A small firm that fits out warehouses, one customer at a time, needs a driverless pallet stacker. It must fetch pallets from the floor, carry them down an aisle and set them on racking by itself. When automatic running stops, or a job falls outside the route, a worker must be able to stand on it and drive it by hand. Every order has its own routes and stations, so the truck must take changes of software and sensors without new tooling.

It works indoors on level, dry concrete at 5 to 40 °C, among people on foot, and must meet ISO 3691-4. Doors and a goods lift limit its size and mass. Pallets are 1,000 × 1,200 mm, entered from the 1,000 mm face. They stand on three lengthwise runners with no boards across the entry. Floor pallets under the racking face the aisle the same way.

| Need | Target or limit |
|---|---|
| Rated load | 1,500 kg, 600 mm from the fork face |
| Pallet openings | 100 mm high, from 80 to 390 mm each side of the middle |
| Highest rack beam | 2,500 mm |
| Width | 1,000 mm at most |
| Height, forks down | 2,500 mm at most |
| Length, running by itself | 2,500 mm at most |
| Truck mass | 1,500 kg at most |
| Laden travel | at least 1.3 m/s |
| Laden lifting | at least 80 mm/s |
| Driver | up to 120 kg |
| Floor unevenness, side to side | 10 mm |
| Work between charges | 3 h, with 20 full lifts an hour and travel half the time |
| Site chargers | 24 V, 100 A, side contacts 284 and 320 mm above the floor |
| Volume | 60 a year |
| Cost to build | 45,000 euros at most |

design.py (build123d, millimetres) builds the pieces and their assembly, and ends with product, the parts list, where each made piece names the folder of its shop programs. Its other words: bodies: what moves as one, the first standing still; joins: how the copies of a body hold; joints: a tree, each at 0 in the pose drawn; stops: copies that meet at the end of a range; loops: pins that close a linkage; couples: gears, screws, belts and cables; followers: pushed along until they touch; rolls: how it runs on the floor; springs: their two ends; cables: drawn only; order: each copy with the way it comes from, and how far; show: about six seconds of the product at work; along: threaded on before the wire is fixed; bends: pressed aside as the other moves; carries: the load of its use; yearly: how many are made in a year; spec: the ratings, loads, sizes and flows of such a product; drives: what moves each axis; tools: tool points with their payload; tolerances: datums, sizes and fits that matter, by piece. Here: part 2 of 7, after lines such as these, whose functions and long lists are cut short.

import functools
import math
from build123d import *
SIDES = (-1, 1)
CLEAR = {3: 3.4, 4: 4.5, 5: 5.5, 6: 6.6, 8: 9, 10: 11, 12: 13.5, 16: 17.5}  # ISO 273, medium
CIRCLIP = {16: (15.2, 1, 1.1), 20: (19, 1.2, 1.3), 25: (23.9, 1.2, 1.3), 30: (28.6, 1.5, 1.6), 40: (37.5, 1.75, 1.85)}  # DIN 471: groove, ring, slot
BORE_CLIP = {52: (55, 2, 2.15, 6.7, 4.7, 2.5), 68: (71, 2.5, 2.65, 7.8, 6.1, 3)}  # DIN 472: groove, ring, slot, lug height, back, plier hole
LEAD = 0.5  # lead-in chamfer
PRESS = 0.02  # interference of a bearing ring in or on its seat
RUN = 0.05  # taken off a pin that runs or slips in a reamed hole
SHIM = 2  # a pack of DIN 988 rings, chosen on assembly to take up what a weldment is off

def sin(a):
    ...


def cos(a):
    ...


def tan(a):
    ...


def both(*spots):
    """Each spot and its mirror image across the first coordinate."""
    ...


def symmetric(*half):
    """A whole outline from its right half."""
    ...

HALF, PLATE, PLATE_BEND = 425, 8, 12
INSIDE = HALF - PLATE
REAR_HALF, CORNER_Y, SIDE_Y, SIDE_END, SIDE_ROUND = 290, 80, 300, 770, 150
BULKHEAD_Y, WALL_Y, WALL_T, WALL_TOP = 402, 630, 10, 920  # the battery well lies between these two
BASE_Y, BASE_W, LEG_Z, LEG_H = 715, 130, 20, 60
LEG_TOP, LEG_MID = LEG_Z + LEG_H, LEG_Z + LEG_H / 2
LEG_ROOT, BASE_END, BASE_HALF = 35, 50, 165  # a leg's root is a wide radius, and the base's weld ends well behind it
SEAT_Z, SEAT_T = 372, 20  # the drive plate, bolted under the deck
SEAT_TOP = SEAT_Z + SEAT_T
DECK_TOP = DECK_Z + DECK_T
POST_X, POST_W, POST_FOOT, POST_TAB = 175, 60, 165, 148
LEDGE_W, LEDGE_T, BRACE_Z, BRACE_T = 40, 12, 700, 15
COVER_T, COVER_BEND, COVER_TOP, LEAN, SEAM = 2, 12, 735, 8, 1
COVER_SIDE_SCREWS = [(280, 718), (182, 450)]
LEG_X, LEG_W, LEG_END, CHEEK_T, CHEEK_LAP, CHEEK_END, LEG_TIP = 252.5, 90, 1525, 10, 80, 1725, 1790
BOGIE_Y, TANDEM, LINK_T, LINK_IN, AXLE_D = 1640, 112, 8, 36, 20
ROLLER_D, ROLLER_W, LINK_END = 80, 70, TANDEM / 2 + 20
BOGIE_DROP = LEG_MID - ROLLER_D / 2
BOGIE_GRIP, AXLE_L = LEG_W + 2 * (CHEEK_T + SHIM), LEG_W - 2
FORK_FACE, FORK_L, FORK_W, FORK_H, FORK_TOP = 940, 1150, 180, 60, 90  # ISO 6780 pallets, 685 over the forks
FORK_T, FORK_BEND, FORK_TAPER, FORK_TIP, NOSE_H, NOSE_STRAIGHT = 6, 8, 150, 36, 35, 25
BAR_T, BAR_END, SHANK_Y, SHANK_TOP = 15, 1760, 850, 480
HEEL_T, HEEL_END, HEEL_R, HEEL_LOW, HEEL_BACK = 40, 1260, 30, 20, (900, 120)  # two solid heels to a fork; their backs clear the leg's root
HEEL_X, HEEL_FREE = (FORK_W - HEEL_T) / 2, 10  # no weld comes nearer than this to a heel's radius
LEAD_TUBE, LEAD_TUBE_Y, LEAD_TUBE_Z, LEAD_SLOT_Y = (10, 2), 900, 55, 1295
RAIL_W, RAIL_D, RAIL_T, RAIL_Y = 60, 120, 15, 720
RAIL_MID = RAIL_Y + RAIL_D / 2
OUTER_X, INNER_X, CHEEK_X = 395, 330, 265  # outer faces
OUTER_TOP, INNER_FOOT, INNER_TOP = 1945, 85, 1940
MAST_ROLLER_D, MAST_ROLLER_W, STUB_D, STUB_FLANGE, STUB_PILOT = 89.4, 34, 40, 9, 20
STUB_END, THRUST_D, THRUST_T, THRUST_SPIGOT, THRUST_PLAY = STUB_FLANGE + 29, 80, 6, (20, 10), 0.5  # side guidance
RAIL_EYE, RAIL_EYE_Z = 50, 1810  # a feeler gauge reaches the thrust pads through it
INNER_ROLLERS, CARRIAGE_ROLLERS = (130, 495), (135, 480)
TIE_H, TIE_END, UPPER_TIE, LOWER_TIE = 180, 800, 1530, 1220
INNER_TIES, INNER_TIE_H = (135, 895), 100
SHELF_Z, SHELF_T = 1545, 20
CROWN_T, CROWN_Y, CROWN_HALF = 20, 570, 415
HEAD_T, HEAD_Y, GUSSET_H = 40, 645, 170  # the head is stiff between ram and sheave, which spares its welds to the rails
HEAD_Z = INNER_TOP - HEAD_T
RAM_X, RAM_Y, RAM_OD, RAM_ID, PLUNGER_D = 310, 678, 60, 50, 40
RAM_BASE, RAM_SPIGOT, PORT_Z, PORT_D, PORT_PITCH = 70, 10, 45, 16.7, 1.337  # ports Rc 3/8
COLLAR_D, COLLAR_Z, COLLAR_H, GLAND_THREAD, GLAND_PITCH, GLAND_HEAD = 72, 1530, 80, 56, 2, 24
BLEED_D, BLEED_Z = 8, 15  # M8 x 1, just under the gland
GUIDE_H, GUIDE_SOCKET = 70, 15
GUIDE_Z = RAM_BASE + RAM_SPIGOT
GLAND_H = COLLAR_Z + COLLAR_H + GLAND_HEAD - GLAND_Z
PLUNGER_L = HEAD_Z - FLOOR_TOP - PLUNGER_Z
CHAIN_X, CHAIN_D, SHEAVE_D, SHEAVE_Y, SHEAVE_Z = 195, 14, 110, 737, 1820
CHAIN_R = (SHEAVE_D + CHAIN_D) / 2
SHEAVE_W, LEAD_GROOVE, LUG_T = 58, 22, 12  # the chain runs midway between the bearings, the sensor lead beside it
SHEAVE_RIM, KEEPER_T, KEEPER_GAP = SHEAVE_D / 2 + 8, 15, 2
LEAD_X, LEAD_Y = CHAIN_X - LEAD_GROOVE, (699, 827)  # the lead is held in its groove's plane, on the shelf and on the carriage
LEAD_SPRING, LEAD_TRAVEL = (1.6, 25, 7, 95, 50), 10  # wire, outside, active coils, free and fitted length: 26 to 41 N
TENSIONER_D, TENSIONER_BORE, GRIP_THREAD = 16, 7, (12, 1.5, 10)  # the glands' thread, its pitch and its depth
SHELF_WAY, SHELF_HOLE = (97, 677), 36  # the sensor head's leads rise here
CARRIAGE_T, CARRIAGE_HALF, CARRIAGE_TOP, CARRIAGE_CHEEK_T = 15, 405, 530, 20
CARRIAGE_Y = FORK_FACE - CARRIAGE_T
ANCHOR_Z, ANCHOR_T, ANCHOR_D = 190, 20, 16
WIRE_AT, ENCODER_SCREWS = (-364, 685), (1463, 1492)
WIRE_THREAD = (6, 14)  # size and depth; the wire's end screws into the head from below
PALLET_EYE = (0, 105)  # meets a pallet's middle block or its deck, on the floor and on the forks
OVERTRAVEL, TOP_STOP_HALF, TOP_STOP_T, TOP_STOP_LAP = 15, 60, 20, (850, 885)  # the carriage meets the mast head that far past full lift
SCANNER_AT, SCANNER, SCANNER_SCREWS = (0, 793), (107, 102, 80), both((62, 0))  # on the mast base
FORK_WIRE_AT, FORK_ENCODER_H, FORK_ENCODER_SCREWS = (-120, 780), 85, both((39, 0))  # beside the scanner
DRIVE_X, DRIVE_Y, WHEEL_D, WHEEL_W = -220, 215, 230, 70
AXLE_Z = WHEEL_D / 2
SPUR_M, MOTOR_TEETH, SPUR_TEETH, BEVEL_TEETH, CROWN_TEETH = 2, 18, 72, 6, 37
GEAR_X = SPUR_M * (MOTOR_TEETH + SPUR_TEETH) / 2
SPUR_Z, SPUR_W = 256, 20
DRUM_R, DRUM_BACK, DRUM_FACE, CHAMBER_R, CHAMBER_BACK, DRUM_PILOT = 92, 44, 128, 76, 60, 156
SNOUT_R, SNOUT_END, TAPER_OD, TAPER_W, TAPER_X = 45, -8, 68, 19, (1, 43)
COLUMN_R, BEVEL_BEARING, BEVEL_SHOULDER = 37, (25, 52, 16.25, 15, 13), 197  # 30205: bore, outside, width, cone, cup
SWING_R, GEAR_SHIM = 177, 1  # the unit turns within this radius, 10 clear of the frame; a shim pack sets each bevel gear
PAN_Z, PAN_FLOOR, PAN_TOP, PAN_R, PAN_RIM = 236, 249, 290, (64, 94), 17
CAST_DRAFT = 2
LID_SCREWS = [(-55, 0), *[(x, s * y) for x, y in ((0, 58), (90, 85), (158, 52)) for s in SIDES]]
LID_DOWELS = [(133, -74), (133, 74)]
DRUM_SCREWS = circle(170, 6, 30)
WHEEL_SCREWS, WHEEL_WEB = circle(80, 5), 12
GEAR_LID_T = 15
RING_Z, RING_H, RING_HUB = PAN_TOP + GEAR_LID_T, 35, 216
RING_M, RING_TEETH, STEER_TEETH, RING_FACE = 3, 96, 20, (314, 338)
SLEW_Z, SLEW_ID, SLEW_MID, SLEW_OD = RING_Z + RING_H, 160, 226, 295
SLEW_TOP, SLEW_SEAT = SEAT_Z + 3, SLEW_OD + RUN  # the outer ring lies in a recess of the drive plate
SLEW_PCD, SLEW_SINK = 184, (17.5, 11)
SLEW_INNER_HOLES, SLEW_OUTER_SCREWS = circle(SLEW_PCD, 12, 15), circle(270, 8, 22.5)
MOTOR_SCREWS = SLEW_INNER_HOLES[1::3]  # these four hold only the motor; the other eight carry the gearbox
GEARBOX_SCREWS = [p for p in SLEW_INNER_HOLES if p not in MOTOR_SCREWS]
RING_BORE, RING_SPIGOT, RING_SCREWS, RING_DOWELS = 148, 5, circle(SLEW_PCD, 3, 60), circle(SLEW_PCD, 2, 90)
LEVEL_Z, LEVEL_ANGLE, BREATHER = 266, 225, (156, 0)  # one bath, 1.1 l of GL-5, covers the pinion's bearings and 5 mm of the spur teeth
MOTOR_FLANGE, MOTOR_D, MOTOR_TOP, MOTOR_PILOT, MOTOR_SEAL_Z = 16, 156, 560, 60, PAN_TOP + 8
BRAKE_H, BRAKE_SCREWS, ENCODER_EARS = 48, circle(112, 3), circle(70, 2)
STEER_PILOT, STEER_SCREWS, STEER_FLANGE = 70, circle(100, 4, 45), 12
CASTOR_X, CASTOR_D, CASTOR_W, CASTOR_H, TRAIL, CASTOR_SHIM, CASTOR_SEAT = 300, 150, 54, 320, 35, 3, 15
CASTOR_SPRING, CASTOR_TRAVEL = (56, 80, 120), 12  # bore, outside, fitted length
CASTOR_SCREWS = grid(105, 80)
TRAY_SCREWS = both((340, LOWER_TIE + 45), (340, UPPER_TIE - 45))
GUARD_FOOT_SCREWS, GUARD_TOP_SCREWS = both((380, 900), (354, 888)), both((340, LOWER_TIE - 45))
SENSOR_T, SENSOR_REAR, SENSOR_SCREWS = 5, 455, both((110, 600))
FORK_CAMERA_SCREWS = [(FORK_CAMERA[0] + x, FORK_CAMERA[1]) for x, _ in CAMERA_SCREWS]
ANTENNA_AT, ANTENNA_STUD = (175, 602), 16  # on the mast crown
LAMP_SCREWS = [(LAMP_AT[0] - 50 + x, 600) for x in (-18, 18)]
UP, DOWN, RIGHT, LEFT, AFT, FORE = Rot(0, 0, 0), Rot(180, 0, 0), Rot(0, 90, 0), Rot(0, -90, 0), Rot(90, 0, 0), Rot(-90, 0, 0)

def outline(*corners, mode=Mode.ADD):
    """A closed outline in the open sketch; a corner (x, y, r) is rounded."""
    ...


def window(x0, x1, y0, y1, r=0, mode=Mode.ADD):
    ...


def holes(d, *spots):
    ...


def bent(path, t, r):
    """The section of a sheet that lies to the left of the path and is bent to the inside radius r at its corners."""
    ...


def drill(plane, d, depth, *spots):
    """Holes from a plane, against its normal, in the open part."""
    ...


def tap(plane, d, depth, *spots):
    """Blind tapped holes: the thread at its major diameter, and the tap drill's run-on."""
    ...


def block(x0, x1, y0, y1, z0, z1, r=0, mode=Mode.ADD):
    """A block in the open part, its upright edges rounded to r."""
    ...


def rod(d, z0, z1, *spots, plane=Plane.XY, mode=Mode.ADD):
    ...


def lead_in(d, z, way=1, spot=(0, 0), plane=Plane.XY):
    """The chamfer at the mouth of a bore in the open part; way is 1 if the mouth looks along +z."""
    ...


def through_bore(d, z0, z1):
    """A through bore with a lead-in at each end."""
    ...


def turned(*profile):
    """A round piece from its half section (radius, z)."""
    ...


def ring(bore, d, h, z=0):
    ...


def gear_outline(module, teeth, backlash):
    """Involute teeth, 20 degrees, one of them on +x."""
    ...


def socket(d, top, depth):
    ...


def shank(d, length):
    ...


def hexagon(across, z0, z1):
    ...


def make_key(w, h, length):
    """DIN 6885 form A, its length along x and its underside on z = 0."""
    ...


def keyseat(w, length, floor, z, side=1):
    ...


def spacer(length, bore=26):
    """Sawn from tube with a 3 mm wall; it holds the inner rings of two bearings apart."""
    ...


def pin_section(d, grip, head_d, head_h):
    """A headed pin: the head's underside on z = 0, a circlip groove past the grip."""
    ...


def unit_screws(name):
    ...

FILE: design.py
def make_side_rib():
    with BuildPart() as rib:
        with BuildSketch(Plane.YZ):
            outline((150, DECK_TOP), (BULKHEAD_Y - 30, DECK_TOP), (BULKHEAD_Y - 30, COVER_TOP - 3, 10), (COVER_SIDE_SCREWS[0][0] - 20, COVER_TOP - 3, 10), (150, DECK_TOP + 60, 10))
            holes(6, *COVER_SIDE_SCREWS)
        extrude(amount=PLATE)
    return rib.part


def make_ledge():  # the bridge's front edge rests here
    with BuildPart() as ledge:
        with BuildSketch():
            window(-POST_X - 40, POST_X + 40, BULKHEAD_Y - LEDGE_W, BULKHEAD_Y)
        extrude(amount=LEDGE_T)
    return ledge.part


def make_leg():
    """One plate from the load rollers to the foot of the outer rail, so that no weld lies across the leg. At rated load 127 MPa, and 195 in the root's radius, which is dressed smooth, as is the weld at the rail's foot."""
    inner, outer, front = LEG_X - LEG_W / 2, LEG_X + LEG_W / 2, BASE_Y + BASE_W
    with BuildPart() as leg:
        with BuildSketch():
            outline((inner, BASE_Y), (INSIDE, BASE_Y), (INSIDE, front), (outer, front, LEG_ROOT), (outer, LEG_END), (inner, LEG_END))
        extrude(amount=LEG_H / 2, both=True)
    return leg.part


def make_leg_cheek():
    with BuildPart() as cheek:
        with BuildSketch(Plane.YZ):
            window(LEG_END - CHEEK_LAP, CHEEK_END, -LEG_H / 2, LEG_H / 2)
            holes(AXLE_D, (BOGIE_Y, 0))
        extrude(amount=CHEEK_T / 2, both=True)
    return cheek.part


def make_leg_nose():
    half = LEG_W / 2 + CHEEK_T
    with BuildPart() as nose:
        with BuildSketch():
            bent([(half, CHEEK_END), (half, LEG_TIP), (-half, LEG_TIP), (-half, CHEEK_END)], CHEEK_T, 22)
        extrude(amount=LEG_H / 2, both=True)
    return nose.part


def make_bogie_link():
    with BuildPart() as link:
        with BuildSketch(Plane.YZ):
            outline(*symmetric((LINK_END, -BOGIE_DROP - 19, 12), (LINK_END, 14, 12), (20, 24, 30)))
            holes(AXLE_D, (0, 0), *both((TANDEM / 2, -BOGIE_DROP)))
        extrude(amount=LINK_T / 2, both=True)
        for s in SIDES:
            drill(Plane((0, s * LINK_END, 0), (1, 0, 0), (0, s, 0)), 4, LINK_END - TANDEM / 2, (0, s * BOGIE_DROP))
    return link.part


def make_bogie_pin():
    return turned(*pin_section(AXLE_D, BOGIE_GRIP + 0.2, 28, 3))


def make_roller_axle():  # set screws keep it from turning, and the leg's cheeks keep it in
    with BuildPart() as axle:
        Cylinder((AXLE_D - 0.02) / 2, AXLE_L)
        chamfer(axle.edges().filter_by(GeomType.CIRCLE), LEAD)
    return axle.part


def make_load_roller():
    """Polyurethane on a steel hub, with seats for two 6204 bearings."""
    w, r, seat = ROLLER_W / 2, ROLLER_D / 2, (47 - PRESS) / 2
    return turned((seat, -w), (r, -w, 3), (r, w, 3), (seat, w), (seat, w - 14), (20.5, w - 14), (20.5, 14 - w), (seat, 14 - w))


CASTOR_FLANGE = -8 - CASTOR_SPRING[2]  # the spring's lower seat, from the plate's top


def make_castor_plate():
    """The sprung castor's top plate, with the square guide in which its slider rises."""
    with BuildPart() as plate:
        with BuildSketch():
            RectangleRounded(140, 110, 10)
            holes(CLEAR[10], *CASTOR_SCREWS)
        extrude(amount=-8)
        rod(CASTOR_SPRING[0] - 2, CASTOR_FLANGE + CASTOR_TRAVEL, -8)
        block(-15.1, 15.1, -15.1, 15.1, CASTOR_FLANGE, -20, 4, mode=Mode.SUBTRACT)
        rod(46, -34, -20 + CASTOR_TRAVEL, mode=Mode.SUBTRACT)
    return plate.part


def make_castor_slider():
    """The spring holds its head down on the guide with 3.5 kN; a rise in the floor lifts it instead of the drive wheel."""
    with BuildPart() as slider:
        rod(90, CASTOR_FLANGE - 12, CASTOR_FLANGE)
        block(-15, 15, -15, 15, CASTOR_FLANGE, -34, 4)
        rod(45, -34, -24)
    return slider.part


def make_castor_fork():
    axle, top = (-TRAIL, CASTOR_D / 2 - CASTOR_H), CASTOR_FLANGE - 12
    with BuildPart() as fork:
        with BuildSketch(Plane.YZ):
            outline((42, top - 1), (-48, top - 1), (axle[0] - 22, axle[1] - 18, 15), (axle[0] + 18, axle[1] - 18, 15))
        extrude(amount=CASTOR_W / 2 + 10, both=True)
        block(-CASTOR_W / 2 - 2, CASTOR_W / 2 + 2, -100, 100, -CASTOR_H, top - 12, mode=Mode.SUBTRACT)
        rod(88, top - 12, top - 0.1)
        rod(20, -CASTOR_W / 2 - 13, CASTOR_W / 2 + 13, axle, plane=Plane.YZ)
    return fork.part


def make_castor_wheel():
    w, r = CASTOR_W / 2, CASTOR_D / 2
    return turned((10.05, -w - 1.8), (26, -w - 1.8), (30, -12), (55, -12), (59, -w), (r, -w, 6), (r, w, 6), (59, w), (55, 12), (30, 12), (26, w + 1.8), (10.05, w + 1.8))


# ================================================================ Mast, rams and carriage

def rail_section():
    """A channel with its back on y = 0."""
    h = RAIL_D / 2
    outline(*symmetric((h, 0), (h, RAIL_W), (h - RAIL_T, RAIL_W), (h - RAIL_T, RAIL_T)))


def make_outer_rail():
    with BuildPart() as rail:
        with BuildSketch():
            rail_section()
        extrude(amount=OUTER_TOP - LEG_TOP)
        drill(Plane.XZ, RAIL_EYE, RAIL_T, (0, RAIL_EYE_Z - LEG_TOP))
    return rail.part


def make_inner_rail():
    with BuildPart() as rail:
        with BuildSketch():
            rail_section()
        extrude(amount=INNER_TOP - INNER_FOOT)
        drill(Plane.XZ, STUB_PILOT, RAIL_T, *[(0, z - INNER_FOOT) for z in INNER_ROLLERS])
    return rail.part


def make_mast_brace():  # ties a rail to the body; its welds run unbroken round the rail's heel, and their toes are dressed smooth there
    with BuildPart() as brace:
        with BuildSketch():
            outline((RAM_X + 38, WALL_Y + WALL_T), (INSIDE, WALL_Y + WALL_T), (INSIDE, SIDE_END - 5), (OUTER_X, SIDE_END - 5), (OUTER_X, RAIL_Y), (RAM_X + 38, RAIL_Y))
            window(RAM_X, RAM_X + 72, RAM_Y - 18, RAM_Y + 18, 12, mode=Mode.SUBTRACT)  # for the hose
        extrude(amount=BRACE_T / 2, both=True)
    return brace.part


def mast_tie(middle, screws):
    half = OUTER_X + PLATE
    with BuildPart() as tie:
        with BuildSketch():
            bent([(-half, TIE_END), (-half, WALL_Y), (half, WALL_Y), (half, TIE_END)], PLATE, PLATE_BEND)
        extrude(amount=TIE_H / 2, both=True)
        for d, spots in screws:
            drill(Plane.XZ.offset(-WALL_Y), d, PLATE, *[(x, z - middle) for x, z in spots])
    return tie.part


def make_lower_tie():
    return mast_tie(LOWER_TIE, [(8, TRAY_SCREWS[:2]), (6, GUARD_TOP_SCREWS)])


def make_upper_tie():
    with BuildPart() as tie:
        add(mast_tie(UPPER_TIE, [(8, TRAY_SCREWS[2:])]))
        drill(Plane.YZ.offset(-OUTER_X), CLEAR[8], PLATE, *[(WIRE_AT[1], z - UPPER_TIE) for z in ENCODER_SCREWS])
        drill(Plane.XZ.offset(-WALL_Y), 16, PLATE, *[(x, z - UPPER_TIE) for x, z in unit_screws("Distribution block")])  # room for the tray's nuts
    return tie.part


def make_shelf():  # steadies the rams and anchors the chains
    rear = WALL_Y + PLATE
    with BuildPart() as shelf:
        with BuildSketch():
            outline(*symmetric((OUTER_X - 14, rear), (OUTER_X, rear + 14), (OUTER_X, RAIL_Y), (INNER_X + 20, RAIL_Y), (INNER_X + 10, RAIL_Y - 3)))
            holes(RAM_OD + 1, *both((RAM_X, RAM_Y)))
            holes(CLEAR[ANCHOR_D], *both((CHAIN_X, SHEAVE_Y - CHAIN_R)))
            holes(14, WIRE_AT)
            holes(TENSIONER_D + 0.1, (LEAD_X, LEAD_Y[0]))
            holes(SHELF_HOLE, SHELF_WAY)
            holes(CLEAR[5], *FORK_CAMERA_SCREWS)
        extrude(amount=SHELF_T)
    return shelf.part


def make_mast_crown():
    """The U-shaped plate round the outer rails' tops; the inner mast's head passes through it."""
    front = RAIL_Y + RAIL_D
    with BuildPart() as crown:
        with BuildSketch():
            outline(*symmetric((CROWN_HALF - 60, CROWN_Y), (CROWN_HALF, CROWN_Y + 60), (CROWN_HALF, front), (OUTER_X, front), (OUTER_X, WALL_Y + 20), (OUTER_X - 20, WALL_Y + 5)))
            holes(10, *SENSOR_SCREWS)
            holes(8, *LAMP_SCREWS)
            holes(ANTENNA_STUD, ANTENNA_AT)
        extrude(amount=CROWN_T)
    return crown.part


def make_inner_tie():
    with BuildPart() as tie:
        with BuildSketch(Plane.XZ):
            Rectangle(2 * (INNER_X - RAIL_W), INNER_TIE_H)
        extrude(amount=-RAIL_T)
    return tie.part


def mast_head_blank():
    edge, tip = RAM_X + 32, INNER_X - RAIL_W
    front = [(INNER_X, RAIL_Y), (tip, RAIL_Y), (tip, RAIL_Y + RAIL_T), (tip - 32, RAIL_Y + RAIL_T), (tip - 32, SHEAVE_Y + 50, 10)]
    with BuildPart() as blank:
        with BuildSketch():
            outline(*symmetric((edge, HEAD_Y, 20), (edge, RAIL_Y - 12), *front))
            window(WIRE_AT[0] - 16, -RAM_X, WIRE_AT[1] - 17, WIRE_AT[1] + 17, 10)  # ear for the height encoder's wire
            window(-TOP_STOP_HALF, TOP_STOP_HALF, SHEAVE_Y, TOP_STOP_LAP[1], 10)  # the carriage's stop meets this tongue
        extrude(amount=HEAD_T)
    return blank.part


def make_mast_head():
    with BuildPart() as head:
        add(mast_head_blank())
        drill(Plane.XY.offset(HEAD_T), CLEAR[12], HEAD_T, *both((RAM_X, RAM_Y)))
        tap(Plane(origin=(*WIRE_AT, 0), z_dir=(0, 0, -1)), *WIRE_THREAD, (0, 0))
    return head.part


def make_head_gusset():  # leads a plunger's push into its rail
    with BuildPart() as gusset:
        with BuildSketch(Plane.YZ):
            outline((HEAD_Y + 8, 0), (RAIL_Y, 0), (RAIL_Y, -GUSSET_H), (RAIL_Y - 12, -GUSSET_H), (HEAD_Y + 8, -20))
        extrude(amount=LUG_T / 2, both=True)
    return gusset.part


def make_sheave_lug():
    with BuildPart() as lug:
        with BuildSketch(Plane.YZ):
            outline(*symmetric((28, -30, 22), (45, HEAD_Z - SHEAVE_Z)))
            holes(25, (0, 0))
        extrude(amount=LUG_T / 2, both=True)
        rod(6, -30, 0, mode=Mode.SUBTRACT)  # a set screw keeps the pin from turning
    return lug.part


def make_sheave():
    """z runs inboard from the chain's middle; two 6305 bearings."""
    a, b, tread, rim, seat = -SHEAVE_W / 2, SHEAVE_W / 2, SHEAVE_D / 2, SHEAVE_RIM, (62 - PRESS) / 2
    with BuildPart() as sheave:
        with BuildSketch(Plane.XZ):
            outline((seat + LEAD, a), (rim, a), (rim, b), (seat + LEAD, b), (seat, b - LEAD), (seat, b - 17), (27.5, b - 17), (27.5, a + 17), (seat, a + 17), (seat, a + LEAD))
            window(tread, rim, -11, 11, mode=Mode.SUBTRACT)
            window(tread, rim, LEAD_GROOVE - 4, LEAD_GROOVE + 4, mode=Mode.SUBTRACT)
        revolve(axis=Axis.Z)
    return sheave.part


def make_lead_keeper():  # arches over the lead's groove, so that the lead can't climb out
    with BuildPart() as keeper:
        with BuildSketch(Plane.YZ):
            window(-48, 48, 50, HEAD_Z - SHEAVE_Z)
            holes(2 * (SHEAVE_RIM + KEEPER_GAP), (0, 0))
        extrude(amount=KEEPER_T / 2, both=True)
    return keeper.part


TENSIONER_FOOT, TENSIONER_CLIP = -LEAD_SPRING[4] - 6, SHELF_T + LEAD_TRAVEL


def make_lead_tensioner():
    """Slides in the shelf, whose underside is z = 0. A gland in its foot grips the lead, and the spring draws it down"""
    (groove, _, slot), (d, pitch, deep) = CIRCLIP[TENSIONER_D], GRIP_THREAD
    r, bore, seat, top = (TENSIONER_D - RUN) / 2, TENSIONER_BORE / 2, -LEAD_SPRING[4], TENSIONER_CLIP + slot + 4
    with BuildPart() as sleeve:
        with BuildSketch(Plane.XZ):
            outline((bore, TENSIONER_FOOT), (14, TENSIONER_FOOT), (14, seat), (10, seat), (10, -LEAD_TRAVEL), (r, -LEAD_TRAVEL), (r, top - LEAD), (r - LEAD, top), (bore, top))
            window(groove / 2, r, TENSIONER_CLIP, TENSIONER_CLIP + slot, mode=Mode.SUBTRACT)
        revolve(axis=Axis.Z)
        rod(d, TENSIONER_FOOT, TENSIONER_FOOT + deep, mode=Mode.SUBTRACT)
        rod(d - pitch, TENSIONER_FOOT, TENSIONER_FOOT + deep + 2.4 * pitch, mode=Mode.SUBTRACT)
    return sleeve.part


def make_lead_spring():
    wire, outside, _, _, fitted = LEAD_SPRING
    return ring(outside - 2 * wire, outside, fitted)


def make_sheave_spacer():
    return spacer(SHEAVE_W - 2 * 17)


SHEAVE_GRIP = SHEAVE_W + 3 * SHIM + 2 * LUG_T  # a shim pack on each side of the sheave, and one under the pin's head


def make_sheave_pin():
    return turned(*pin_section(25, SHEAVE_GRIP + 0.2, 32, 4))


def make_roller_stub():
    (groove, _, slot), seat = CIRCLIP[STUB_D], STUB_FLANGE + 23
    r, pilot, end = (STUB_D - 0.02) / 2, STUB_PILOT / 2 - 0.05, STUB_END
    bore, floor = THRUST_SPIGOT[0] / 2, STUB_END - THRUST_SPIGOT[1] - SHIM
    with BuildPart() as stub:
        with BuildSketch(Plane.XZ):
            outline((0, -10), (pilot - LEAD, -10), (pilot, LEAD - 10), (pilot, 0), (26, 0), (26, STUB_FLANGE), (r, STUB_FLANGE), (r, end - 1), (r - 1, end),
                    (bore + LEAD, end), (bore, end - LEAD), (bore, floor), (0, floor))
            window(groove / 2, r, seat, seat + slot, mode=Mode.SUBTRACT)
        revolve(axis=Axis.Z)
    return stub.part


def make_mast_roller():
    """Inner ring, and the thick outer ring that runs between the rail's flanges."""
    r = MAST_ROLLER_D / 2
    return ring(STUB_D, 56, 23), turned((28.1, 0), (r, 0, 3), (r, MAST_ROLLER_W, 3), (32, MAST_ROLLER_W), (28.1, 23))


def make_thrust_pad():
    """Takes the side thrust on the rail's web. It is pressed into the stub's end, on shims that set the mast's side play and take up wear."""
    face, seat = OUTER_X - RAIL_T - INNER_X - THRUST_PLAY, STUB_END + SHIM
    r, spigot, foot = THRUST_D / 2, THRUST_SPIGOT[0] / 2 + 0.04, STUB_END - THRUST_SPIGOT[1]
    return turned((0, foot), (spigot - LEAD, foot), (spigot, foot + LEAD), (spigot, seat), (24, seat), (24, face - THRUST_T), (r, face - THRUST_T), (r, face - 2), (r - 2, face), (0, face))


def make_ram_base():
    r, spigot = RAM_OD / 2, RAM_ID / 2 - 0.2
    with BuildPart() as base:
        with BuildSketch(Plane.XZ):
            outline((0, 0), (r - 1, 0), (r, 1), (r, RAM_BASE), (spigot, RAM_BASE), (spigot, GUIDE_Z - 1), (spigot - 1, GUIDE_Z), (0, GUIDE_Z))
        revolve(axis=Axis.Z)
        tap(Plane.XY.rotated((180, 0, 0)), 12, 20, (0, 0))
        rod(10, PORT_Z, GUIDE_Z, mode=Mode.SUBTRACT)
        rod(PORT_D, -r, r, (0, PORT_Z), plane=Plane.YZ, mode=Mode.SUBTRACT)
    return base.part


def make_ram_tube():
    with BuildPart() as tube:
        with BuildSketch():
            Circle(RAM_OD / 2)
            holes(RAM_ID, (0, 0))
        extrude(amount=COLLAR_Z + RAM_SPIGOT - RAM_BASE)
    return tube.part


def make_ram_collar():
    r, socket_r, bore, thread = COLLAR_D / 2, RAM_OD / 2 + 0.2, RAM_ID / 2, GLAND_THREAD / 2
    with BuildPart() as collar:
        with BuildSketch(Plane.XZ):
            outline((socket_r, 0), (r - 2, 0), (r, 2), (r, COLLAR_H), (thread, COLLAR_H), (thread, COLLAR_H - 30), (bore + 0.7, COLLAR_H - 30), (bore, COLLAR_H - 32), (bore, RAM_SPIGOT), (socket_r, RAM_SPIGOT))
        revolve(axis=Axis.Z)
        rod(BLEED_D, 0, r, (0, BLEED_Z), plane=Plane.YZ, mode=Mode.SUBTRACT)
    return collar.part


GLAND_O_RING, GLAND_SEAL, GLAND_WIPER, SPANNER_HOLES = 14, GLAND_H - 21, GLAND_H - 7, both((30, 0))
SEAL_GROOVE, WIPER_GROOVE, WIPER_LAND = 8, 5, 45.5  # ISO 5597 and ISO 6195 type A, for a 40 mm rod


def make_ram_gland():
    """Screwed into the collar, M56 x 2; grooves for the O-ring, the rod seal and the wiper."""
    bore, spigot, thread, r, seat = PLUNGER_D / 2 + 0.05, (RAM_ID - RUN) / 2, GLAND_THREAD / 2, COLLAR_D / 2, GLAND_H - GLAND_HEAD
    with BuildPart() as gland:
        with BuildSketch(Plane.XZ):
            outline((bore, 0), (spigot - LEAD, 0), (spigot, LEAD), (spigot, seat - 25), (thread, seat - 25), (thread, seat), (r, seat), (r, GLAND_H - 2), (r - 2, GLAND_H), (bore, GLAND_H))
            window(spigot - 2, spigot, GLAND_O_RING - 1.7, GLAND_O_RING + 1.7, mode=Mode.SUBTRACT)
            window(thread - 1.5, thread, seat - 4, seat, mode=Mode.SUBTRACT)
            window(bore, 25, GLAND_SEAL, GLAND_SEAL + SEAL_GROOVE, mode=Mode.SUBTRACT)
            window(bore, 24, GLAND_WIPER, GLAND_WIPER + WIPER_GROOVE, mode=Mode.SUBTRACT)
            window(bore, WIPER_LAND / 2, GLAND_WIPER, GLAND_H, mode=Mode.SUBTRACT)
        revolve(axis=Axis.Z)
        drill(Plane.XY.offset(GLAND_H), 6, 6, *SPANNER_HOLES)
    return gland.part


PLUNGER_TIP = [(PLUNGER_D / 2, PLUNGER_L - 3), (PLUNGER_D / 2 - LEAD, PLUNGER_L)]  # leads the seals on


def make_plunger():
    """Cut from rod that is sold ground and hard-chromed."""
    with BuildPart() as plunger:
        add(turned((0, 0), (PLUNGER_D / 2, 0), *PLUNGER_TIP, (0, PLUNGER_L)))
        tap(Plane.XY.offset(PLUNGER_L), 12, 26, (0, 0))
        tap(Plane.XY.rotated((180, 0, 0)), 12, 26, (0, 0))
    return plunger.part


GUIDE_POCKET, GUIDE_OIL_Z = 42, 25


def make_plunger_guide():  # oil passes through its cross hole
    r, seat = RAM_ID / 2 - 0.2, GUIDE_H - GUIDE_SOCKET
    with BuildPart() as guide:
        with BuildSketch(Plane.XZ):
            outline((10, 0), (r - 1, 0), (r, 1), (r, 19), (r - 1, 20), (r - 1, GUIDE_H), (PLUNGER_D / 2 + 0.05, GUIDE_H), (PLUNGER_D / 2 + 0.05, seat),
                    (CLEAR[12] / 2, seat), (CLEAR[12] / 2, GUIDE_POCKET), (10, GUIDE_POCKET))
        revolve(axis=Axis.Z)
        rod(6, -r, r, (0, GUIDE_OIL_Z), plane=Plane.YZ, mode=Mode.SUBTRACT)
    return guide.part


def make_port_fitting(elbow):
    """R 3/8 with a hose-burst valve inside; the thread points to -z, an elbow's nipple to -x."""
    with BuildPart() as fitting:
        rod(PORT_D, -14, 0)
        hexagon(22, 0, 8)
        if elbow:
            rod(20, 8, 36)
            rod(16, -26, 0, (0, 25), plane=Plane.YZ)
            rod(8, -26, 0, (0, 25), plane=Plane.YZ, mode=Mode.SUBTRACT)
        else:
            rod(16, 8, 30)
        rod(8, -14, 30, mode=Mode.SUBTRACT)
    return fitting.part


def make_chain_anchor():
    """A threaded stud with a forked head for the leaf chain; the head stands on z = 0."""
    with BuildPart() as anchor:
        rod(ANCHOR_D, -75, 0)
        block(-14, 14, -11, 11, 0, 42, 3)
        block(-8, 8, -11, 11, 16, 42, mode=Mode.SUBTRACT)
        rod(5, -16, 16, (0, 32), plane=Plane.YZ)
    return anchor.part


def make_height_encoder():
    """Draw-wire encoder; its mounting face is x = 0, the wire leaves upward."""
    with BuildPart() as encoder:
        block(0, 44, -30, 30, -32, 32, 4)
        rod(12, 32, 44, (OUTER_X + WIRE_AT[0], 0))
        drill(Plane.YZ.offset(12), 8, 12, *[(0, z - sum(ENCODER_SCREWS) / 2) for z in ENCODER_SCREWS])
    return encoder.part


def make_fork_encoder():
    """Draw-wire encoder on its foot, z = 0; the wire leaves upward, to the carriage."""
    with BuildPart() as encoder:
        block(-48, 48, -35, 20, 0, UNIT_FOOT, 4)
        block(-30, 30, -35, 20, UNIT_FOOT, FORK_ENCODER_H - 12, 4)
        rod(12, FORK_ENCODER_H - 12, FORK_ENCODER_H)
        drill(Plane.XY.offset(UNIT_FOOT), CLEAR[6], UNIT_FOOT, *FORK_ENCODER_SCREWS)
    return encoder.part


def make_safety_scanner():
    """On its foot, z = 0. It scans 127 mm above the floor, over the legs and under the forks at their travelling height; below that the forks' camera takes over."""
    w, d, h = SCANNER
    with BuildPart() as scanner:
        block(-70, 70, -40, 40, 0, UNIT_FOOT, 4)
        block(-w / 2, w / 2, -d / 2, d / 2, UNIT_FOOT, UNIT_FOOT + h / 2, 12)
        add(turned((0, UNIT_FOOT + h / 2), (34, UNIT_FOOT + h / 2), (43, UNIT_FOOT + h - 8), (43, UNIT_FOOT + h, 3), (0, UNIT_FOOT + h)))
        drill(Plane.XY.offset(UNIT_FOOT), CLEAR[6], UNIT_FOOT, *SCANNER_SCREWS)
    return scanner.part


def make_carriage_plate():
    """Its middle reaches down to stop a pallet; over the forks it ends above the heels' radii."""
    inner, over = LEG_X - FORK_W / 2 - 10, FORK_TOP - FORK_T + HEEL_R + HEEL_FREE
    with BuildPart() as plate:
        with BuildSketch(Plane.XZ):
            outline(*symmetric((inner - 20, FORK_TOP, 10), (inner, over, 10), (LEG_X + FORK_W / 2 + 10, over), (CARRIAGE_HALF, over + 50), (CARRIAGE_HALF, CARRIAGE_TOP, 15)))
            window(-140, 140, 270, 450, 30, mode=Mode.SUBTRACT)
            holes(12, PALLET_EYE)
        extrude(amount=-CARRIAGE_T)
    return plate.part


def make_carriage_cheek():
    with BuildPart() as cheek:
        with BuildSketch(Plane.YZ):
            outline((RAIL_MID - 38, FORK_TOP + 5, 25), (CARRIAGE_Y, FORK_TOP + 5), (CARRIAGE_Y, CARRIAGE_TOP - 10), (RAIL_MID - 38, CARRIAGE_TOP - 10, 25))
            holes(STUB_PILOT, *[(RAIL_MID, z) for z in CARRIAGE_ROLLERS])
        extrude(amount=CARRIAGE_CHEEK_T / 2, both=True)
    return cheek.part


def make_carriage_stop():  # meets the mast head while the upper rollers are still 45 inside their rails
    with BuildPart() as stop:
        with BuildSketch():
            outline(*symmetric((TOP_STOP_HALF, TOP_STOP_LAP[0], 10), (TOP_STOP_HALF + 20, CARRIAGE_Y)))
        extrude(amount=-TOP_STOP_T)
    return stop.part


def make_anchor_bar():
    half = CHEEK_X - CARRIAGE_CHEEK_T
    with BuildPart() as bar:
        with BuildSketch():
            outline(*symmetric((half, SHEAVE_Y + CHAIN_R - 32), (half, SHANK_Y - 5), (150, SHANK_Y - 5), (150, CARRIAGE_Y)))
            holes(CLEAR[ANCHOR_D], *both((CHAIN_X, SHEAVE_Y + CHAIN_R)))
            holes(GRIP_THREAD[0], (LEAD_X, LEAD_Y[1]))
            holes(6, FORK_WIRE_AT)
        extrude(amount=ANCHOR_T)
    return bar.part


FORK_END = FORK_FACE + FORK_L
FORK_NECK = FORK_END - FORK_TAPER
NOSE_PATH = symmetric((FORK_W / 2, FORK_NECK), (FORK_W / 2, FORK_NECK + NOSE_STRAIGHT), (FORK_TIP, FORK_END - 3))


def make_fork():
    """A pressed channel that wraps over the leg; its top is z = 0. Its sides butt against the heels, and its top runs on over them."""
    half, neck, root = FORK_W / 2, FORK_NECK, CARRIAGE_Y + HEEL_R + HEEL_FREE
    flat = half - FORK_T - FORK_BEND
    with BuildPart() as fork:
        with BuildSketch(Plane.XZ.offset(-HEEL_END)):
            bent([(half, -FORK_H), (half, 0), (-half, 0), (-half, -FORK_H)], FORK_T, FORK_BEND)
        extrude(amount=HEEL_END - neck)
        with BuildSketch(Plane.YZ):
            outline((neck - 120, -FORK_H), (neck, -FORK_H), (neck, -FORK_T - NOSE_H))
            with Locations((LEAD_SLOT_Y, LEAD_TUBE_Z - FORK_TOP)):
                SlotOverall(30, 10)
        extrude(amount=half, both=True, mode=Mode.SUBTRACT)
        with BuildSketch():
            outline(*symmetric((flat - 1, neck), (flat - 1, neck + FORK_T), (half, neck + FORK_T), NOSE_PATH[1], (FORK_TIP, FORK_END, 14)))  # a slit frees the bends
            outline(*symmetric((flat - 1, root, 20), (flat - 1, HEEL_END)))
        extrude(amount=-FORK_T)
        with BuildSketch():
            window(-48, 48, BOGIE_Y - TANDEM / 2 - 48, BOGIE_Y + TANDEM / 2 + 48, 10)  # over the load rollers
        extrude(amount=-FORK_T, mode=Mode.SUBTRACT)
    return fork.part

def make_fork_nose():
    """Carries the channel's sides on to the tip without a step, so that a pallet slides along them,"""
    with BuildPart() as nose:
        with BuildSketch():
            bent(NOSE_PATH, FORK_T, FORK_BEND)
        extrude(amount=-NOSE_H)
        drill(Plane.XZ.offset(15 - FORK_END), 12, 15, (0, -NOSE_H / 2))
    return nose.part


def make_fork_bar():  # stiffens the fork from a heel's end on, and passes over the bogie's pin
    top, low = FORK_TOP - FORK_T, FORK_TOP - FORK_H
    with BuildPart() as bar:
        with BuildSketch(Plane.YZ):
            outline((HEEL_END, low), (LEG_END - CHEEK_LAP, low), (BOGIE_Y - 25, top - 18), (BAR_END, top - 18), (BAR_END, top), (HEEL_END, top))
        extrude(amount=BAR_T / 2, both=True)
    return bar.part


def make_fork_heel():
    """A solid L with a dressed radius and no weld in its corner."""
    top, (back_y, back_z) = FORK_TOP - FORK_T, HEEL_BACK
    with BuildPart() as heel:
        with BuildSketch(Plane.YZ):
            outline((SHANK_Y, back_z, 60), (back_y, HEEL_LOW, 20), (FORK_FACE + 120, HEEL_LOW), (HEEL_END, FORK_TOP - FORK_H), (HEEL_END, top), (CARRIAGE_Y, top, HEEL_R),
                    (CARRIAGE_Y, SHANK_TOP), (CARRIAGE_Y - 20, SHANK_TOP), (SHANK_Y, SHANK_TOP - 270))
        extrude(amount=HEEL_T / 2, both=True)
    return heel.part


def make_lead_tube():  # tacked to a heel along its neutral axis
    d, wall = LEAD_TUBE
    return ring(d - 2 * wall, d, HEEL_END - LEAD_TUBE_Y)


# ================================================================ Drive and steering, all
# Pieces on upright axes keep their height above the floor; those on the wheel's axle have z along it.

AXLE = Plane((0, 0, AXLE_Z), (0, 0, -1), (1, 0, 0))


def pan_plan(small, large):
    """Two circles, round the motor pinion and the spur wheel, and their tangents."""
    a = math.degrees(math.acos((small - large) / GEAR_X))
    Circle(small)
    with Locations((GEAR_X, 0)):
        Circle(large)
    outline(*[(x + r * cos(a), s * r * sin(a)) for x, r, s in ((0, small, -1), (GEAR_X, large, -1), (GEAR_X, large, 1), (0, small, 1))])


def gearbox_casting(stock=0):
    """The outside as it leaves the sand, parted on y = 0, with stock on the three faces that are machined."""
    rise = PAN_R[1] * tan(CAST_DRAFT)
    with BuildPart() as casting:
        with BuildSketch(Plane.XY.offset(PAN_Z)):
            pan_plan(*PAN_R)
            Circle(SWING_R, mode=Mode.INTERSECT)
        extrude(amount=PAN_TOP + stock - PAN_Z)
        with BuildSketch(Plane.YZ):
            outline((0, PAN_Z), (2 * PAN_R[1], PAN_Z + 2 * rise), (2 * PAN_R[1], PAN_Z - 1), (-2 * PAN_R[1], PAN_Z - 1), (-2 * PAN_R[1], PAN_Z + 2 * rise))
        extrude(amount=4 * GEAR_X, both=True, mode=Mode.SUBTRACT)
        rod(2 * COLUMN_R, AXLE_Z + CHAMBER_R - 20, PAN_FLOOR, (GEAR_X, 0))
        add(AXLE * turned((0, SNOUT_END - stock), (SNOUT_R, SNOUT_END - stock), (SNOUT_R, DRUM_BACK - 5), (SNOUT_R + 5, DRUM_BACK), (DRUM_R, DRUM_BACK + 3, 6), (DRUM_R, DRUM_FACE + stock), (0, DRUM_FACE + stock)))
    return casting.part


def gearbox_core(past=0):
    """The cored rooms: spur pan, pinion bore, crown chamber and axle bore, each running past its mouth."""
    with BuildPart() as core:
        with BuildSketch(Plane.XY.offset(PAN_FLOOR)):
            pan_plan(*[r - PAN_RIM for r in PAN_R])
        extrude(amount=PAN_TOP + past - PAN_FLOOR)
        rod(44, AXLE_Z + CHAMBER_R - 20, PAN_FLOOR, (GEAR_X, 0))
        add(AXLE * turned((0, SNOUT_END - past), (30, SNOUT_END - past), (30, CHAMBER_BACK), (CHAMBER_R, CHAMBER_BACK), (CHAMBER_R, DRUM_FACE + past), (0, DRUM_FACE + past)))
    return core.part


# The pinion's taper bearings stand back to back, between its shoulder and the spur wheel's hub; the lower cup backs on the shim that sets the mounting distance
BEVEL_CUPS = (BEVEL_SHOULDER + BEVEL_BEARING[2], PAN_FLOOR - BEVEL_BEARING[2])
BEVEL_GROOVE, BEVEL_CLIP_T, BEVEL_SLOT = BORE_CLIP[BEVEL_BEARING[1]][:3]
BEVEL_CLIPS = (BEVEL_CUPS[0] + GEAR_SHIM, BEVEL_CUPS[1] - BEVEL_CLIP_T)
BEVEL_SLOTS = (BEVEL_CLIPS[0] + BEVEL_CLIP_T - BEVEL_SLOT, BEVEL_CLIPS[1])
DRUM_PILOT_L, CUP_SEAT, PINION_SEAT = 10, TAPER_OD - PRESS, BEVEL_BEARING[1] - PRESS
CUP_GROOVE, CUP_CLIP_T, CUP_SLOT = BORE_CLIP[TAPER_OD][:3]
CUP_CLIPS = (TAPER_X[0] + TAPER_W, TAPER_X[1] - GEAR_SHIM - CUP_CLIP_T)  # each cup backs on a circlip, the crown wheel's through the shim that sets the backlash
CUP_SLOTS = (CUP_CLIPS[0] + CUP_CLIP_T - CUP_SLOT, CUP_CLIPS[1])
LEVEL = Plane((PAN_R[0] * cos(LEVEL_ANGLE), PAN_R[0] * sin(LEVEL_ANGLE), LEVEL_Z), (0, 0, 1), (cos(LEVEL_ANGLE), sin(LEVEL_ANGLE), 0))


def make_gearbox_housing():
    top, face = Plane.XY.offset(PAN_TOP), AXLE.offset(DRUM_FACE)
    with BuildPart() as housing:
        add(gearbox_casting())
        add(gearbox_core(), mode=Mode.SUBTRACT)
        rod(CUP_SEAT, SNOUT_END, CHAMBER_BACK, plane=AXLE, mode=Mode.SUBTRACT)  # one bore for both 32008 cups and the seal
        for x in CUP_SLOTS:
            rod(CUP_GROOVE, x, x + CUP_SLOT, plane=AXLE, mode=Mode.SUBTRACT)
        drill(face, DRUM_PILOT, DRUM_PILOT_L + 1, (0, 0))
        rod(PINION_SEAT, BEVEL_SHOULDER, PAN_FLOOR, (GEAR_X, 0), mode=Mode.SUBTRACT)  # one bore for both 30205 cups
        for z in BEVEL_SLOTS:
            rod(BEVEL_GROOVE, z, z + BEVEL_SLOT, (GEAR_X, 0), mode=Mode.SUBTRACT)  # DIN 472
        lead_in(CUP_SEAT, SNOUT_END, -1, plane=AXLE)
        lead_in(CUP_SEAT, CHAMBER_BACK, plane=AXLE)
        lead_in(DRUM_PILOT, DRUM_FACE, plane=AXLE)
        lead_in(PINION_SEAT, PAN_FLOOR, spot=(GEAR_X, 0))
        tap(top, 8, 18, *LID_SCREWS)
        drill(top, 8, 14, *LID_DOWELS)
        tap(face, 6, 14, *DRUM_SCREWS)
        drill(LEVEL, 12, PAN_RIM + 1, (0, 0))  # filler and level plug, M12 x 1.5
    return housing.part


OIL_PLUG = (CHAMBER_R - 10, 0)  # at the bottom of the sump


def make_gearbox_cover():
    pilot = (DRUM_PILOT - 0.1) / 2
    with BuildPart() as cover:
        with BuildSketch(Plane.XZ):
            outline((0, -DRUM_PILOT_L), (pilot - 1, -DRUM_PILOT_L), (pilot, 1 - DRUM_PILOT_L), (pilot, 0), (DRUM_R, 0), (DRUM_R, 7), (DRUM_R - 1, 8), (0, 8))
            window(pilot - 2.4, pilot, -7, -3, mode=Mode.SUBTRACT)  # O-ring
        revolve(axis=Axis.Z)
        drill(Plane.XY.offset(8), CLEAR[6], 8, *DRUM_SCREWS)
        drill(Plane.XY.offset(8), 12, 8 + DRUM_PILOT_L, OIL_PLUG)  # drain plug, M12 x 1.5
    return cover.part


def make_oil_plug():
    with BuildPart() as plug:
        add(turned(*shank(12, 12), (6, 0), (8.5, 0), (8.5, 3), (0, 3)))
        socket(6, 3, 7)
    return plug.part


def make_breather():
    """A low vent plug with a baffle; its head passes under the steering pinion."""
    with BuildPart() as plug:
        rod(10, -8, 0)
        hexagon(14, 0, 5)
        rod(4, -8, 3, mode=Mode.SUBTRACT)
        rod(2, 0, 8, (0, 2.5), plane=Plane.XZ, mode=Mode.SUBTRACT)
    return plug.part


def make_gearbox_lid():
    """Set on liquid gasket. Both stages under it run in one oil bath."""
    with BuildPart() as lid:
        with BuildSketch():
            pan_plan(RING_HUB / 2, PAN_R[1] + 3)
            Circle(SWING_R, mode=Mode.INTERSECT)
            holes(MOTOR_PILOT, (0, 0))
            holes(10, *GEARBOX_SCREWS, BREATHER)
            holes(8, *LID_DOWELS, *RING_DOWELS, *RING_SCREWS)
        extrude(amount=GEAR_LID_T)
        lead_in(MOTOR_PILOT, GEAR_LID_T)
        with Locations(*[(x, y, GEAR_LID_T) for x, y in LID_SCREWS]):
            CounterSinkHole(CLEAR[8] / 2, 9.1, counter_sink_angle=90)
    return lid.part


HUB_X = -WHEEL_W / 2 + WHEEL_WEB  # the wheel's web bears here
CROWN_X, CROWN_HUB, CROWN_BORE = TAPER_X[1] + TAPER_W, 36, 35
CROWN_KEY, CROWN_KEY_X = (10, 8, 32), CROWN_X + 17  # two keys, opposite each other


def make_wheel_shaft():
    end, seat, cone = CROWN_X + CROWN_HUB - 1, (CROWN_BORE - 0.02) / 2, (40 + PRESS) / 2
    with BuildPart() as shaft:
        with BuildSketch(Plane.XZ):
            outline((0, HUB_X - 10), (21.95, HUB_X - 10), (22.45, HUB_X - 9.5), (22.45, HUB_X), (52, HUB_X), (52, HUB_X + 13), (25, HUB_X + 13), (25, TAPER_X[0] - 1), (24.5, TAPER_X[0]),
                    (cone, TAPER_X[0]), (cone, CROWN_X - 2), (cone - LEAD, CROWN_X - 1), (seat, CROWN_X - 1), (seat, end - LEAD), (seat - LEAD, end), (0, end))
        revolve(axis=Axis.Z)
        drill(Plane.XY.offset(HUB_X + 13), 10, 13, *WHEEL_SCREWS)
        tap(Plane.XY.offset(end), 12, 24, (0, 0))
        for s in SIDES:
            keyseat(CROWN_KEY[0], CROWN_KEY[2], CROWN_BORE / 2 - 5, CROWN_KEY_X, s)
    return shaft.part


def make_cone_spacer():
    """Faced on assembly to leave the taper bearings 0.05 of end float; the crown wheel's screw clamps the cones on to it."""
    return ring(40.2, 48, TAPER_X[1] - TAPER_X[0] - TAPER_W)


def make_drive_wheel():
    w, r = WHEEL_W / 2, WHEEL_D / 2
    with BuildPart() as wheel:
        add(turned((22.5, -w), (r, -w, 6), (r, w, 6), (80, w), (76, HUB_X, 8), (22.5, HUB_X)))
        drill(Plane.XY.offset(HUB_X), CLEAR[10], WHEEL_WEB, *WHEEL_SCREWS)
    return wheel.part


def make_crown_wheel():
    """The larger part of the bought spiral bevel set; its teeth are drawn as their pitch cone"""
    cone = lambda r: GEAR_X - r * BEVEL_TEETH / CROWN_TEETH - 0.4
    with BuildPart() as crown:
        add(turned((CROWN_BORE / 2, CROWN_X), (26, CROWN_X), (26, CROWN_X + 2), (73, CROWN_X + 2), (73, cone(73)), (50, cone(50)), (47, CROWN_X + 14), (28, CROWN_X + 14), (28, CROWN_X + CROWN_HUB), (CROWN_BORE / 2, CROWN_X + CROWN_HUB)))
        block(-CROWN_BORE / 2 - 3.3, CROWN_BORE / 2 + 3.3, -CROWN_KEY[0] / 2, CROWN_KEY[0] / 2, CROWN_X, CROWN_X + CROWN_HUB, mode=Mode.SUBTRACT)
    return crown.part


def make_end_washer():
    with BuildPart() as washer:
        with BuildSketch():
            Circle(26)
            holes(CLEAR[12], (0, 0))
        extrude(amount=6)
    return washer.part


SPUR_KEY, SPUR_TOP = (6, 6, 20), SPUR_Z + SPUR_W


def make_bevel_pinion():
    """The smaller part of the bevel set, with its shaft."""
    cone = lambda r: (r * BEVEL_TEETH / CROWN_TEETH, AXLE_Z + r)
    with BuildPart() as pinion:
        add(turned((0, AXLE_Z + 50), cone(50), cone(74), (16, AXLE_Z + 76), (16, BEVEL_SHOULDER), (12.5, BEVEL_SHOULDER), (12.5, PAN_FLOOR - 1), (10, PAN_FLOOR - 1),
                   (10, SPUR_TOP - 1), (8, SPUR_TOP - 1), (8, SPUR_TOP + 11), (0, SPUR_TOP + 11)))
        keyseat(SPUR_KEY[0], SPUR_KEY[2], 6.5, SPUR_TOP - 15)
    return pinion.part


def make_bearing_spacer():
    """Faced on assembly to preload the pinion's bearings lightly; the spur wheel's nut clamps the cones on to it."""
    return ring(BEVEL_BEARING[0] + 0.2, 32, PAN_FLOOR - BEVEL_SHOULDER - 2 * BEVEL_BEARING[3])


BACKLASH = 0.06  # of a module, taken off each gear's teeth


def make_spur_wheel():
    with BuildPart() as wheel:
        with BuildSketch(Plane.XY.offset(SPUR_Z)):
            gear_outline(SPUR_M, SPUR_TEETH, BACKLASH * SPUR_M)
        extrude(amount=SPUR_W)
        rod(33, PAN_FLOOR, SPUR_Z)
        through_bore(20, PAN_FLOOR, SPUR_TOP)
        block(0, 12.8, -3, 3, PAN_FLOOR, SPUR_TOP, mode=Mode.SUBTRACT)  # DIN 6885
    return wheel.part


PINION_SPAN = (SPUR_Z - 1, SPUR_TOP + 3)


def make_motor_pinion():
    with BuildPart() as pinion:
        with BuildSketch(Plane.XY.offset(PINION_SPAN[0])):
            gear_outline(SPUR_M, MOTOR_TEETH, BACKLASH * SPUR_M)
        extrude(amount=PINION_SPAN[1] - PINION_SPAN[0])
        through_bore(16, *PINION_SPAN)
        block(0, 10.3, -2.5, 2.5, *PINION_SPAN, mode=Mode.SUBTRACT)  # DIN 6885
    return pinion.part


def make_ring_gear():
    """Dowelled and screwed to the gearbox's lid; its spigot centres the gearbox in the slewing ring."""
    spigot, top = (SLEW_ID - RUN) / 2, SLEW_Z + RING_SPIGOT
    with BuildPart() as gear:
        with BuildSketch(Plane.XY.offset(RING_FACE[0])):
            gear_outline(RING_M, RING_TEETH, BACKLASH * RING_M)
        extrude(amount=RING_FACE[1] - RING_FACE[0])
        add(turned((0, RING_Z), (RING_HUB / 2, RING_Z), (RING_HUB / 2, SLEW_Z), (spigot, SLEW_Z), (spigot, top - 1), (spigot - 1, top), (0, top)))
        through_bore(RING_BORE, RING_Z, top)
        drill(Plane.XY.offset(SLEW_Z), CLEAR[10], RING_H, *GEARBOX_SCREWS)
        drill(Plane.XY.offset(SLEW_Z), 10, RING_H, *MOTOR_SCREWS)
        drill(Plane.XY.offset(SLEW_Z), 8, RING_H, *RING_DOWELS)
        with Locations(*[(x, y, SLEW_Z) for x, y in RING_SCREWS]):
            CounterSinkHole(CLEAR[8] / 2, 9.1, RING_H, counter_sink_angle=90)
    return gear.part


STEER_SPAN = (RING_FACE[0] - 1, RING_FACE[1] + 1, RING_FACE[1] + 20)  # teeth, then the hub
STEER_SET_Z = STEER_SPAN[2] - 9


def make_steering_pinion():
    with BuildPart() as pinion:
        with BuildSketch(Plane.XY.offset(STEER_SPAN[0])):
            gear_outline(RING_M, STEER_TEETH, BACKLASH * RING_M)
        extrude(amount=STEER_SPAN[1] - STEER_SPAN[0])
        rod(45, STEER_SPAN[1], STEER_SPAN[2])
        through_bore(25, STEER_SPAN[0], STEER_SPAN[2])
        block(0, 15.8, -4, 4, STEER_SPAN[0], STEER_SPAN[2], mode=Mode.SUBTRACT)  # DIN 6885
        rod(6, -23, 0, (0, STEER_SET_Z), plane=Plane.YZ, mode=Mode.SUBTRACT)
    return pinion.part


def make_slewing_rings():
    """Inner and outer ring of a sealed crossed roller bearing; the inner one's holes are counterbored."""
    h, r = SLEW_TOP - SLEW_Z, SLEW_MID / 2
    with BuildPart() as inner:
        add(ring(SLEW_ID, 2 * r - 0.2, h))
        drill(Plane.XY.offset(h), CLEAR[10], h, *SLEW_INNER_HOLES)
        drill(Plane.XY.offset(h), *SLEW_SINK, *SLEW_INNER_HOLES)
    with BuildPart() as outer:
        add(ring(2 * r + 0.2, SLEW_OD, h))
        drill(Plane.XY.offset(h), 10, h, *SLEW_OUTER_SCREWS)
    return inner.part, outer.part


BRAKE_TOP = MOTOR_TOP + BRAKE_H


def make_motor_stator():
    """Only its spigot, with an O-ring, fits closely: in the gearbox's lid."""
    spigot, nose = MOTOR_PILOT / 2 - 0.03, RING_BORE / 2 - 2
    with BuildPart() as stator:
        add(turned((12.6, PAN_TOP + 2), (spigot - 1, PAN_TOP + 2), (spigot, PAN_TOP + 3), (spigot, RING_Z + 4), (nose, RING_Z + 8), (nose, SLEW_TOP), (104, SLEW_TOP),
                   (104, SLEW_TOP + MOTOR_FLANGE), (MOTOR_D / 2, SLEW_TOP + MOTOR_FLANGE), (MOTOR_D / 2, MOTOR_TOP, 5), (12.6, MOTOR_TOP)))
        add(ring(MOTOR_PILOT - 4, MOTOR_PILOT + 1, 3.4, MOTOR_SEAL_Z - 1.7), mode=Mode.SUBTRACT)
        block(MOTOR_D / 2 - 6, 106, -22, 22, MOTOR_TOP - 80, MOTOR_TOP - 10, 4)  # terminal box
        drill(Plane.XY.offset(SLEW_TOP + MOTOR_FLANGE), CLEAR[10], MOTOR_FLANGE, *MOTOR_SCREWS)
        drill(Plane.XY.offset(MOTOR_TOP), 6, 16, *BRAKE_SCREWS)
    return stator.part


def make_motor_rotor():
    """The motor's shaft as sold, with a key at each end."""
    with BuildPart() as rotor:
        add(turned((0, PINION_SPAN[0] - 2.5), (8, PINION_SPAN[0] - 2.5), (8, PINION_SPAN[0] - 1.1), (7.6, PINION_SPAN[0] - 1.1), (7.6, PINION_SPAN[0]), (8, PINION_SPAN[0]), (8, PINION_SPAN[1]), (12.5, PINION_SPAN[1]),
                   (12.5, MOTOR_TOP + 1), (10, MOTOR_TOP + 1), (10, MOTOR_TOP + 24), (6, MOTOR_TOP + 24), (6, BRAKE_TOP + 31), (0, BRAKE_TOP + 31)))
        add(Pos(5, 0, sum(PINION_SPAN) / 2) * RIGHT * make_key(5, 5, 20))
        add(Pos(6.5, 0, MOTOR_TOP + 12) * RIGHT * make_key(6, 6, 20))
    return rotor.part


def make_brake_body():
    with BuildPart() as body:
        add(turned((50, 0), (64, 0), (64, BRAKE_H, 2), (19, BRAKE_H), (19, 10.2), (50, 10.2)))
        drill(Plane.XY.offset(BRAKE_H), 6.4, BRAKE_H, *BRAKE_SCREWS)
        drill(Plane.XY.offset(BRAKE_H), 4, 12, *ENCODER_EARS)
    return body.part


def make_brake_disc():
    with BuildPart() as disc:
        add(turned((10, 1), (48, 1), (48, 10), (17, 10), (17, 21), (10, 21)))
        block(0, 12.8, -3, 3, 1, 21, mode=Mode.SUBTRACT)
    return disc.part


HUB_SET_Z = 26


def make_encoder(bore):
    """Hollow-shaft encoder: the case with its flange on z = 0, and the hub that a set screw holds on the shaft."""
    with BuildPart() as case:
        add(turned((bore / 2 + 5.1, 0), (29, 0), (29, 22, 2), (bore / 2 + 5.1, 22)))
        with BuildSketch():
            SlotOverall(84, 16)
            holes(50, (0, 0))
            holes(CLEAR[4], *ENCODER_EARS)
        extrude(amount=3)
    with BuildPart() as hub:
        add(ring(bore, bore + 10, HUB_SET_Z + 2, 2))
        rod(3, 0, bore, (0, HUB_SET_Z), plane=Plane.XZ, mode=Mode.SUBTRACT)
    return case.part, hub.part


STEER_TOP = 640


def make_steering_gearmotor():
    with BuildPart() as case:
        rod(STEER_PILOT, SEAT_Z + 6, SEAT_TOP)
        block(-42, 42, -42, 42, SEAT_TOP, SEAT_TOP + STEER_FLANGE, 4)
        rod(78, SEAT_TOP + STEER_FLANGE, 500)  # planetary stages
        block(-30, 30, -30, 30, 500, STEER_TOP - 25, 8)  # servo
        rod(56, STEER_TOP - 25, STEER_TOP)  # absolute encoder
        drill(Plane.XY.offset(SEAT_TOP + STEER_FLANGE), CLEAR[6], STEER_FLANGE, *STEER_SCREWS)
        rod(30.2, SEAT_Z, 440, mode=Mode.SUBTRACT)
    return case.part


def make_steering_output():
    with BuildPart() as shaft:
        add(turned((0, STEER_SPAN[0]), (12.5, STEER_SPAN[0]), (12.5, STEER_SPAN[2]), (15, STEER_SPAN[2]), (15, 439.9), (0, 439.9)))
        add(Pos(8.5, 0, STEER_SPAN[0] + 22) * RIGHT * make_key(8, 7, 36))
    return shaft.part
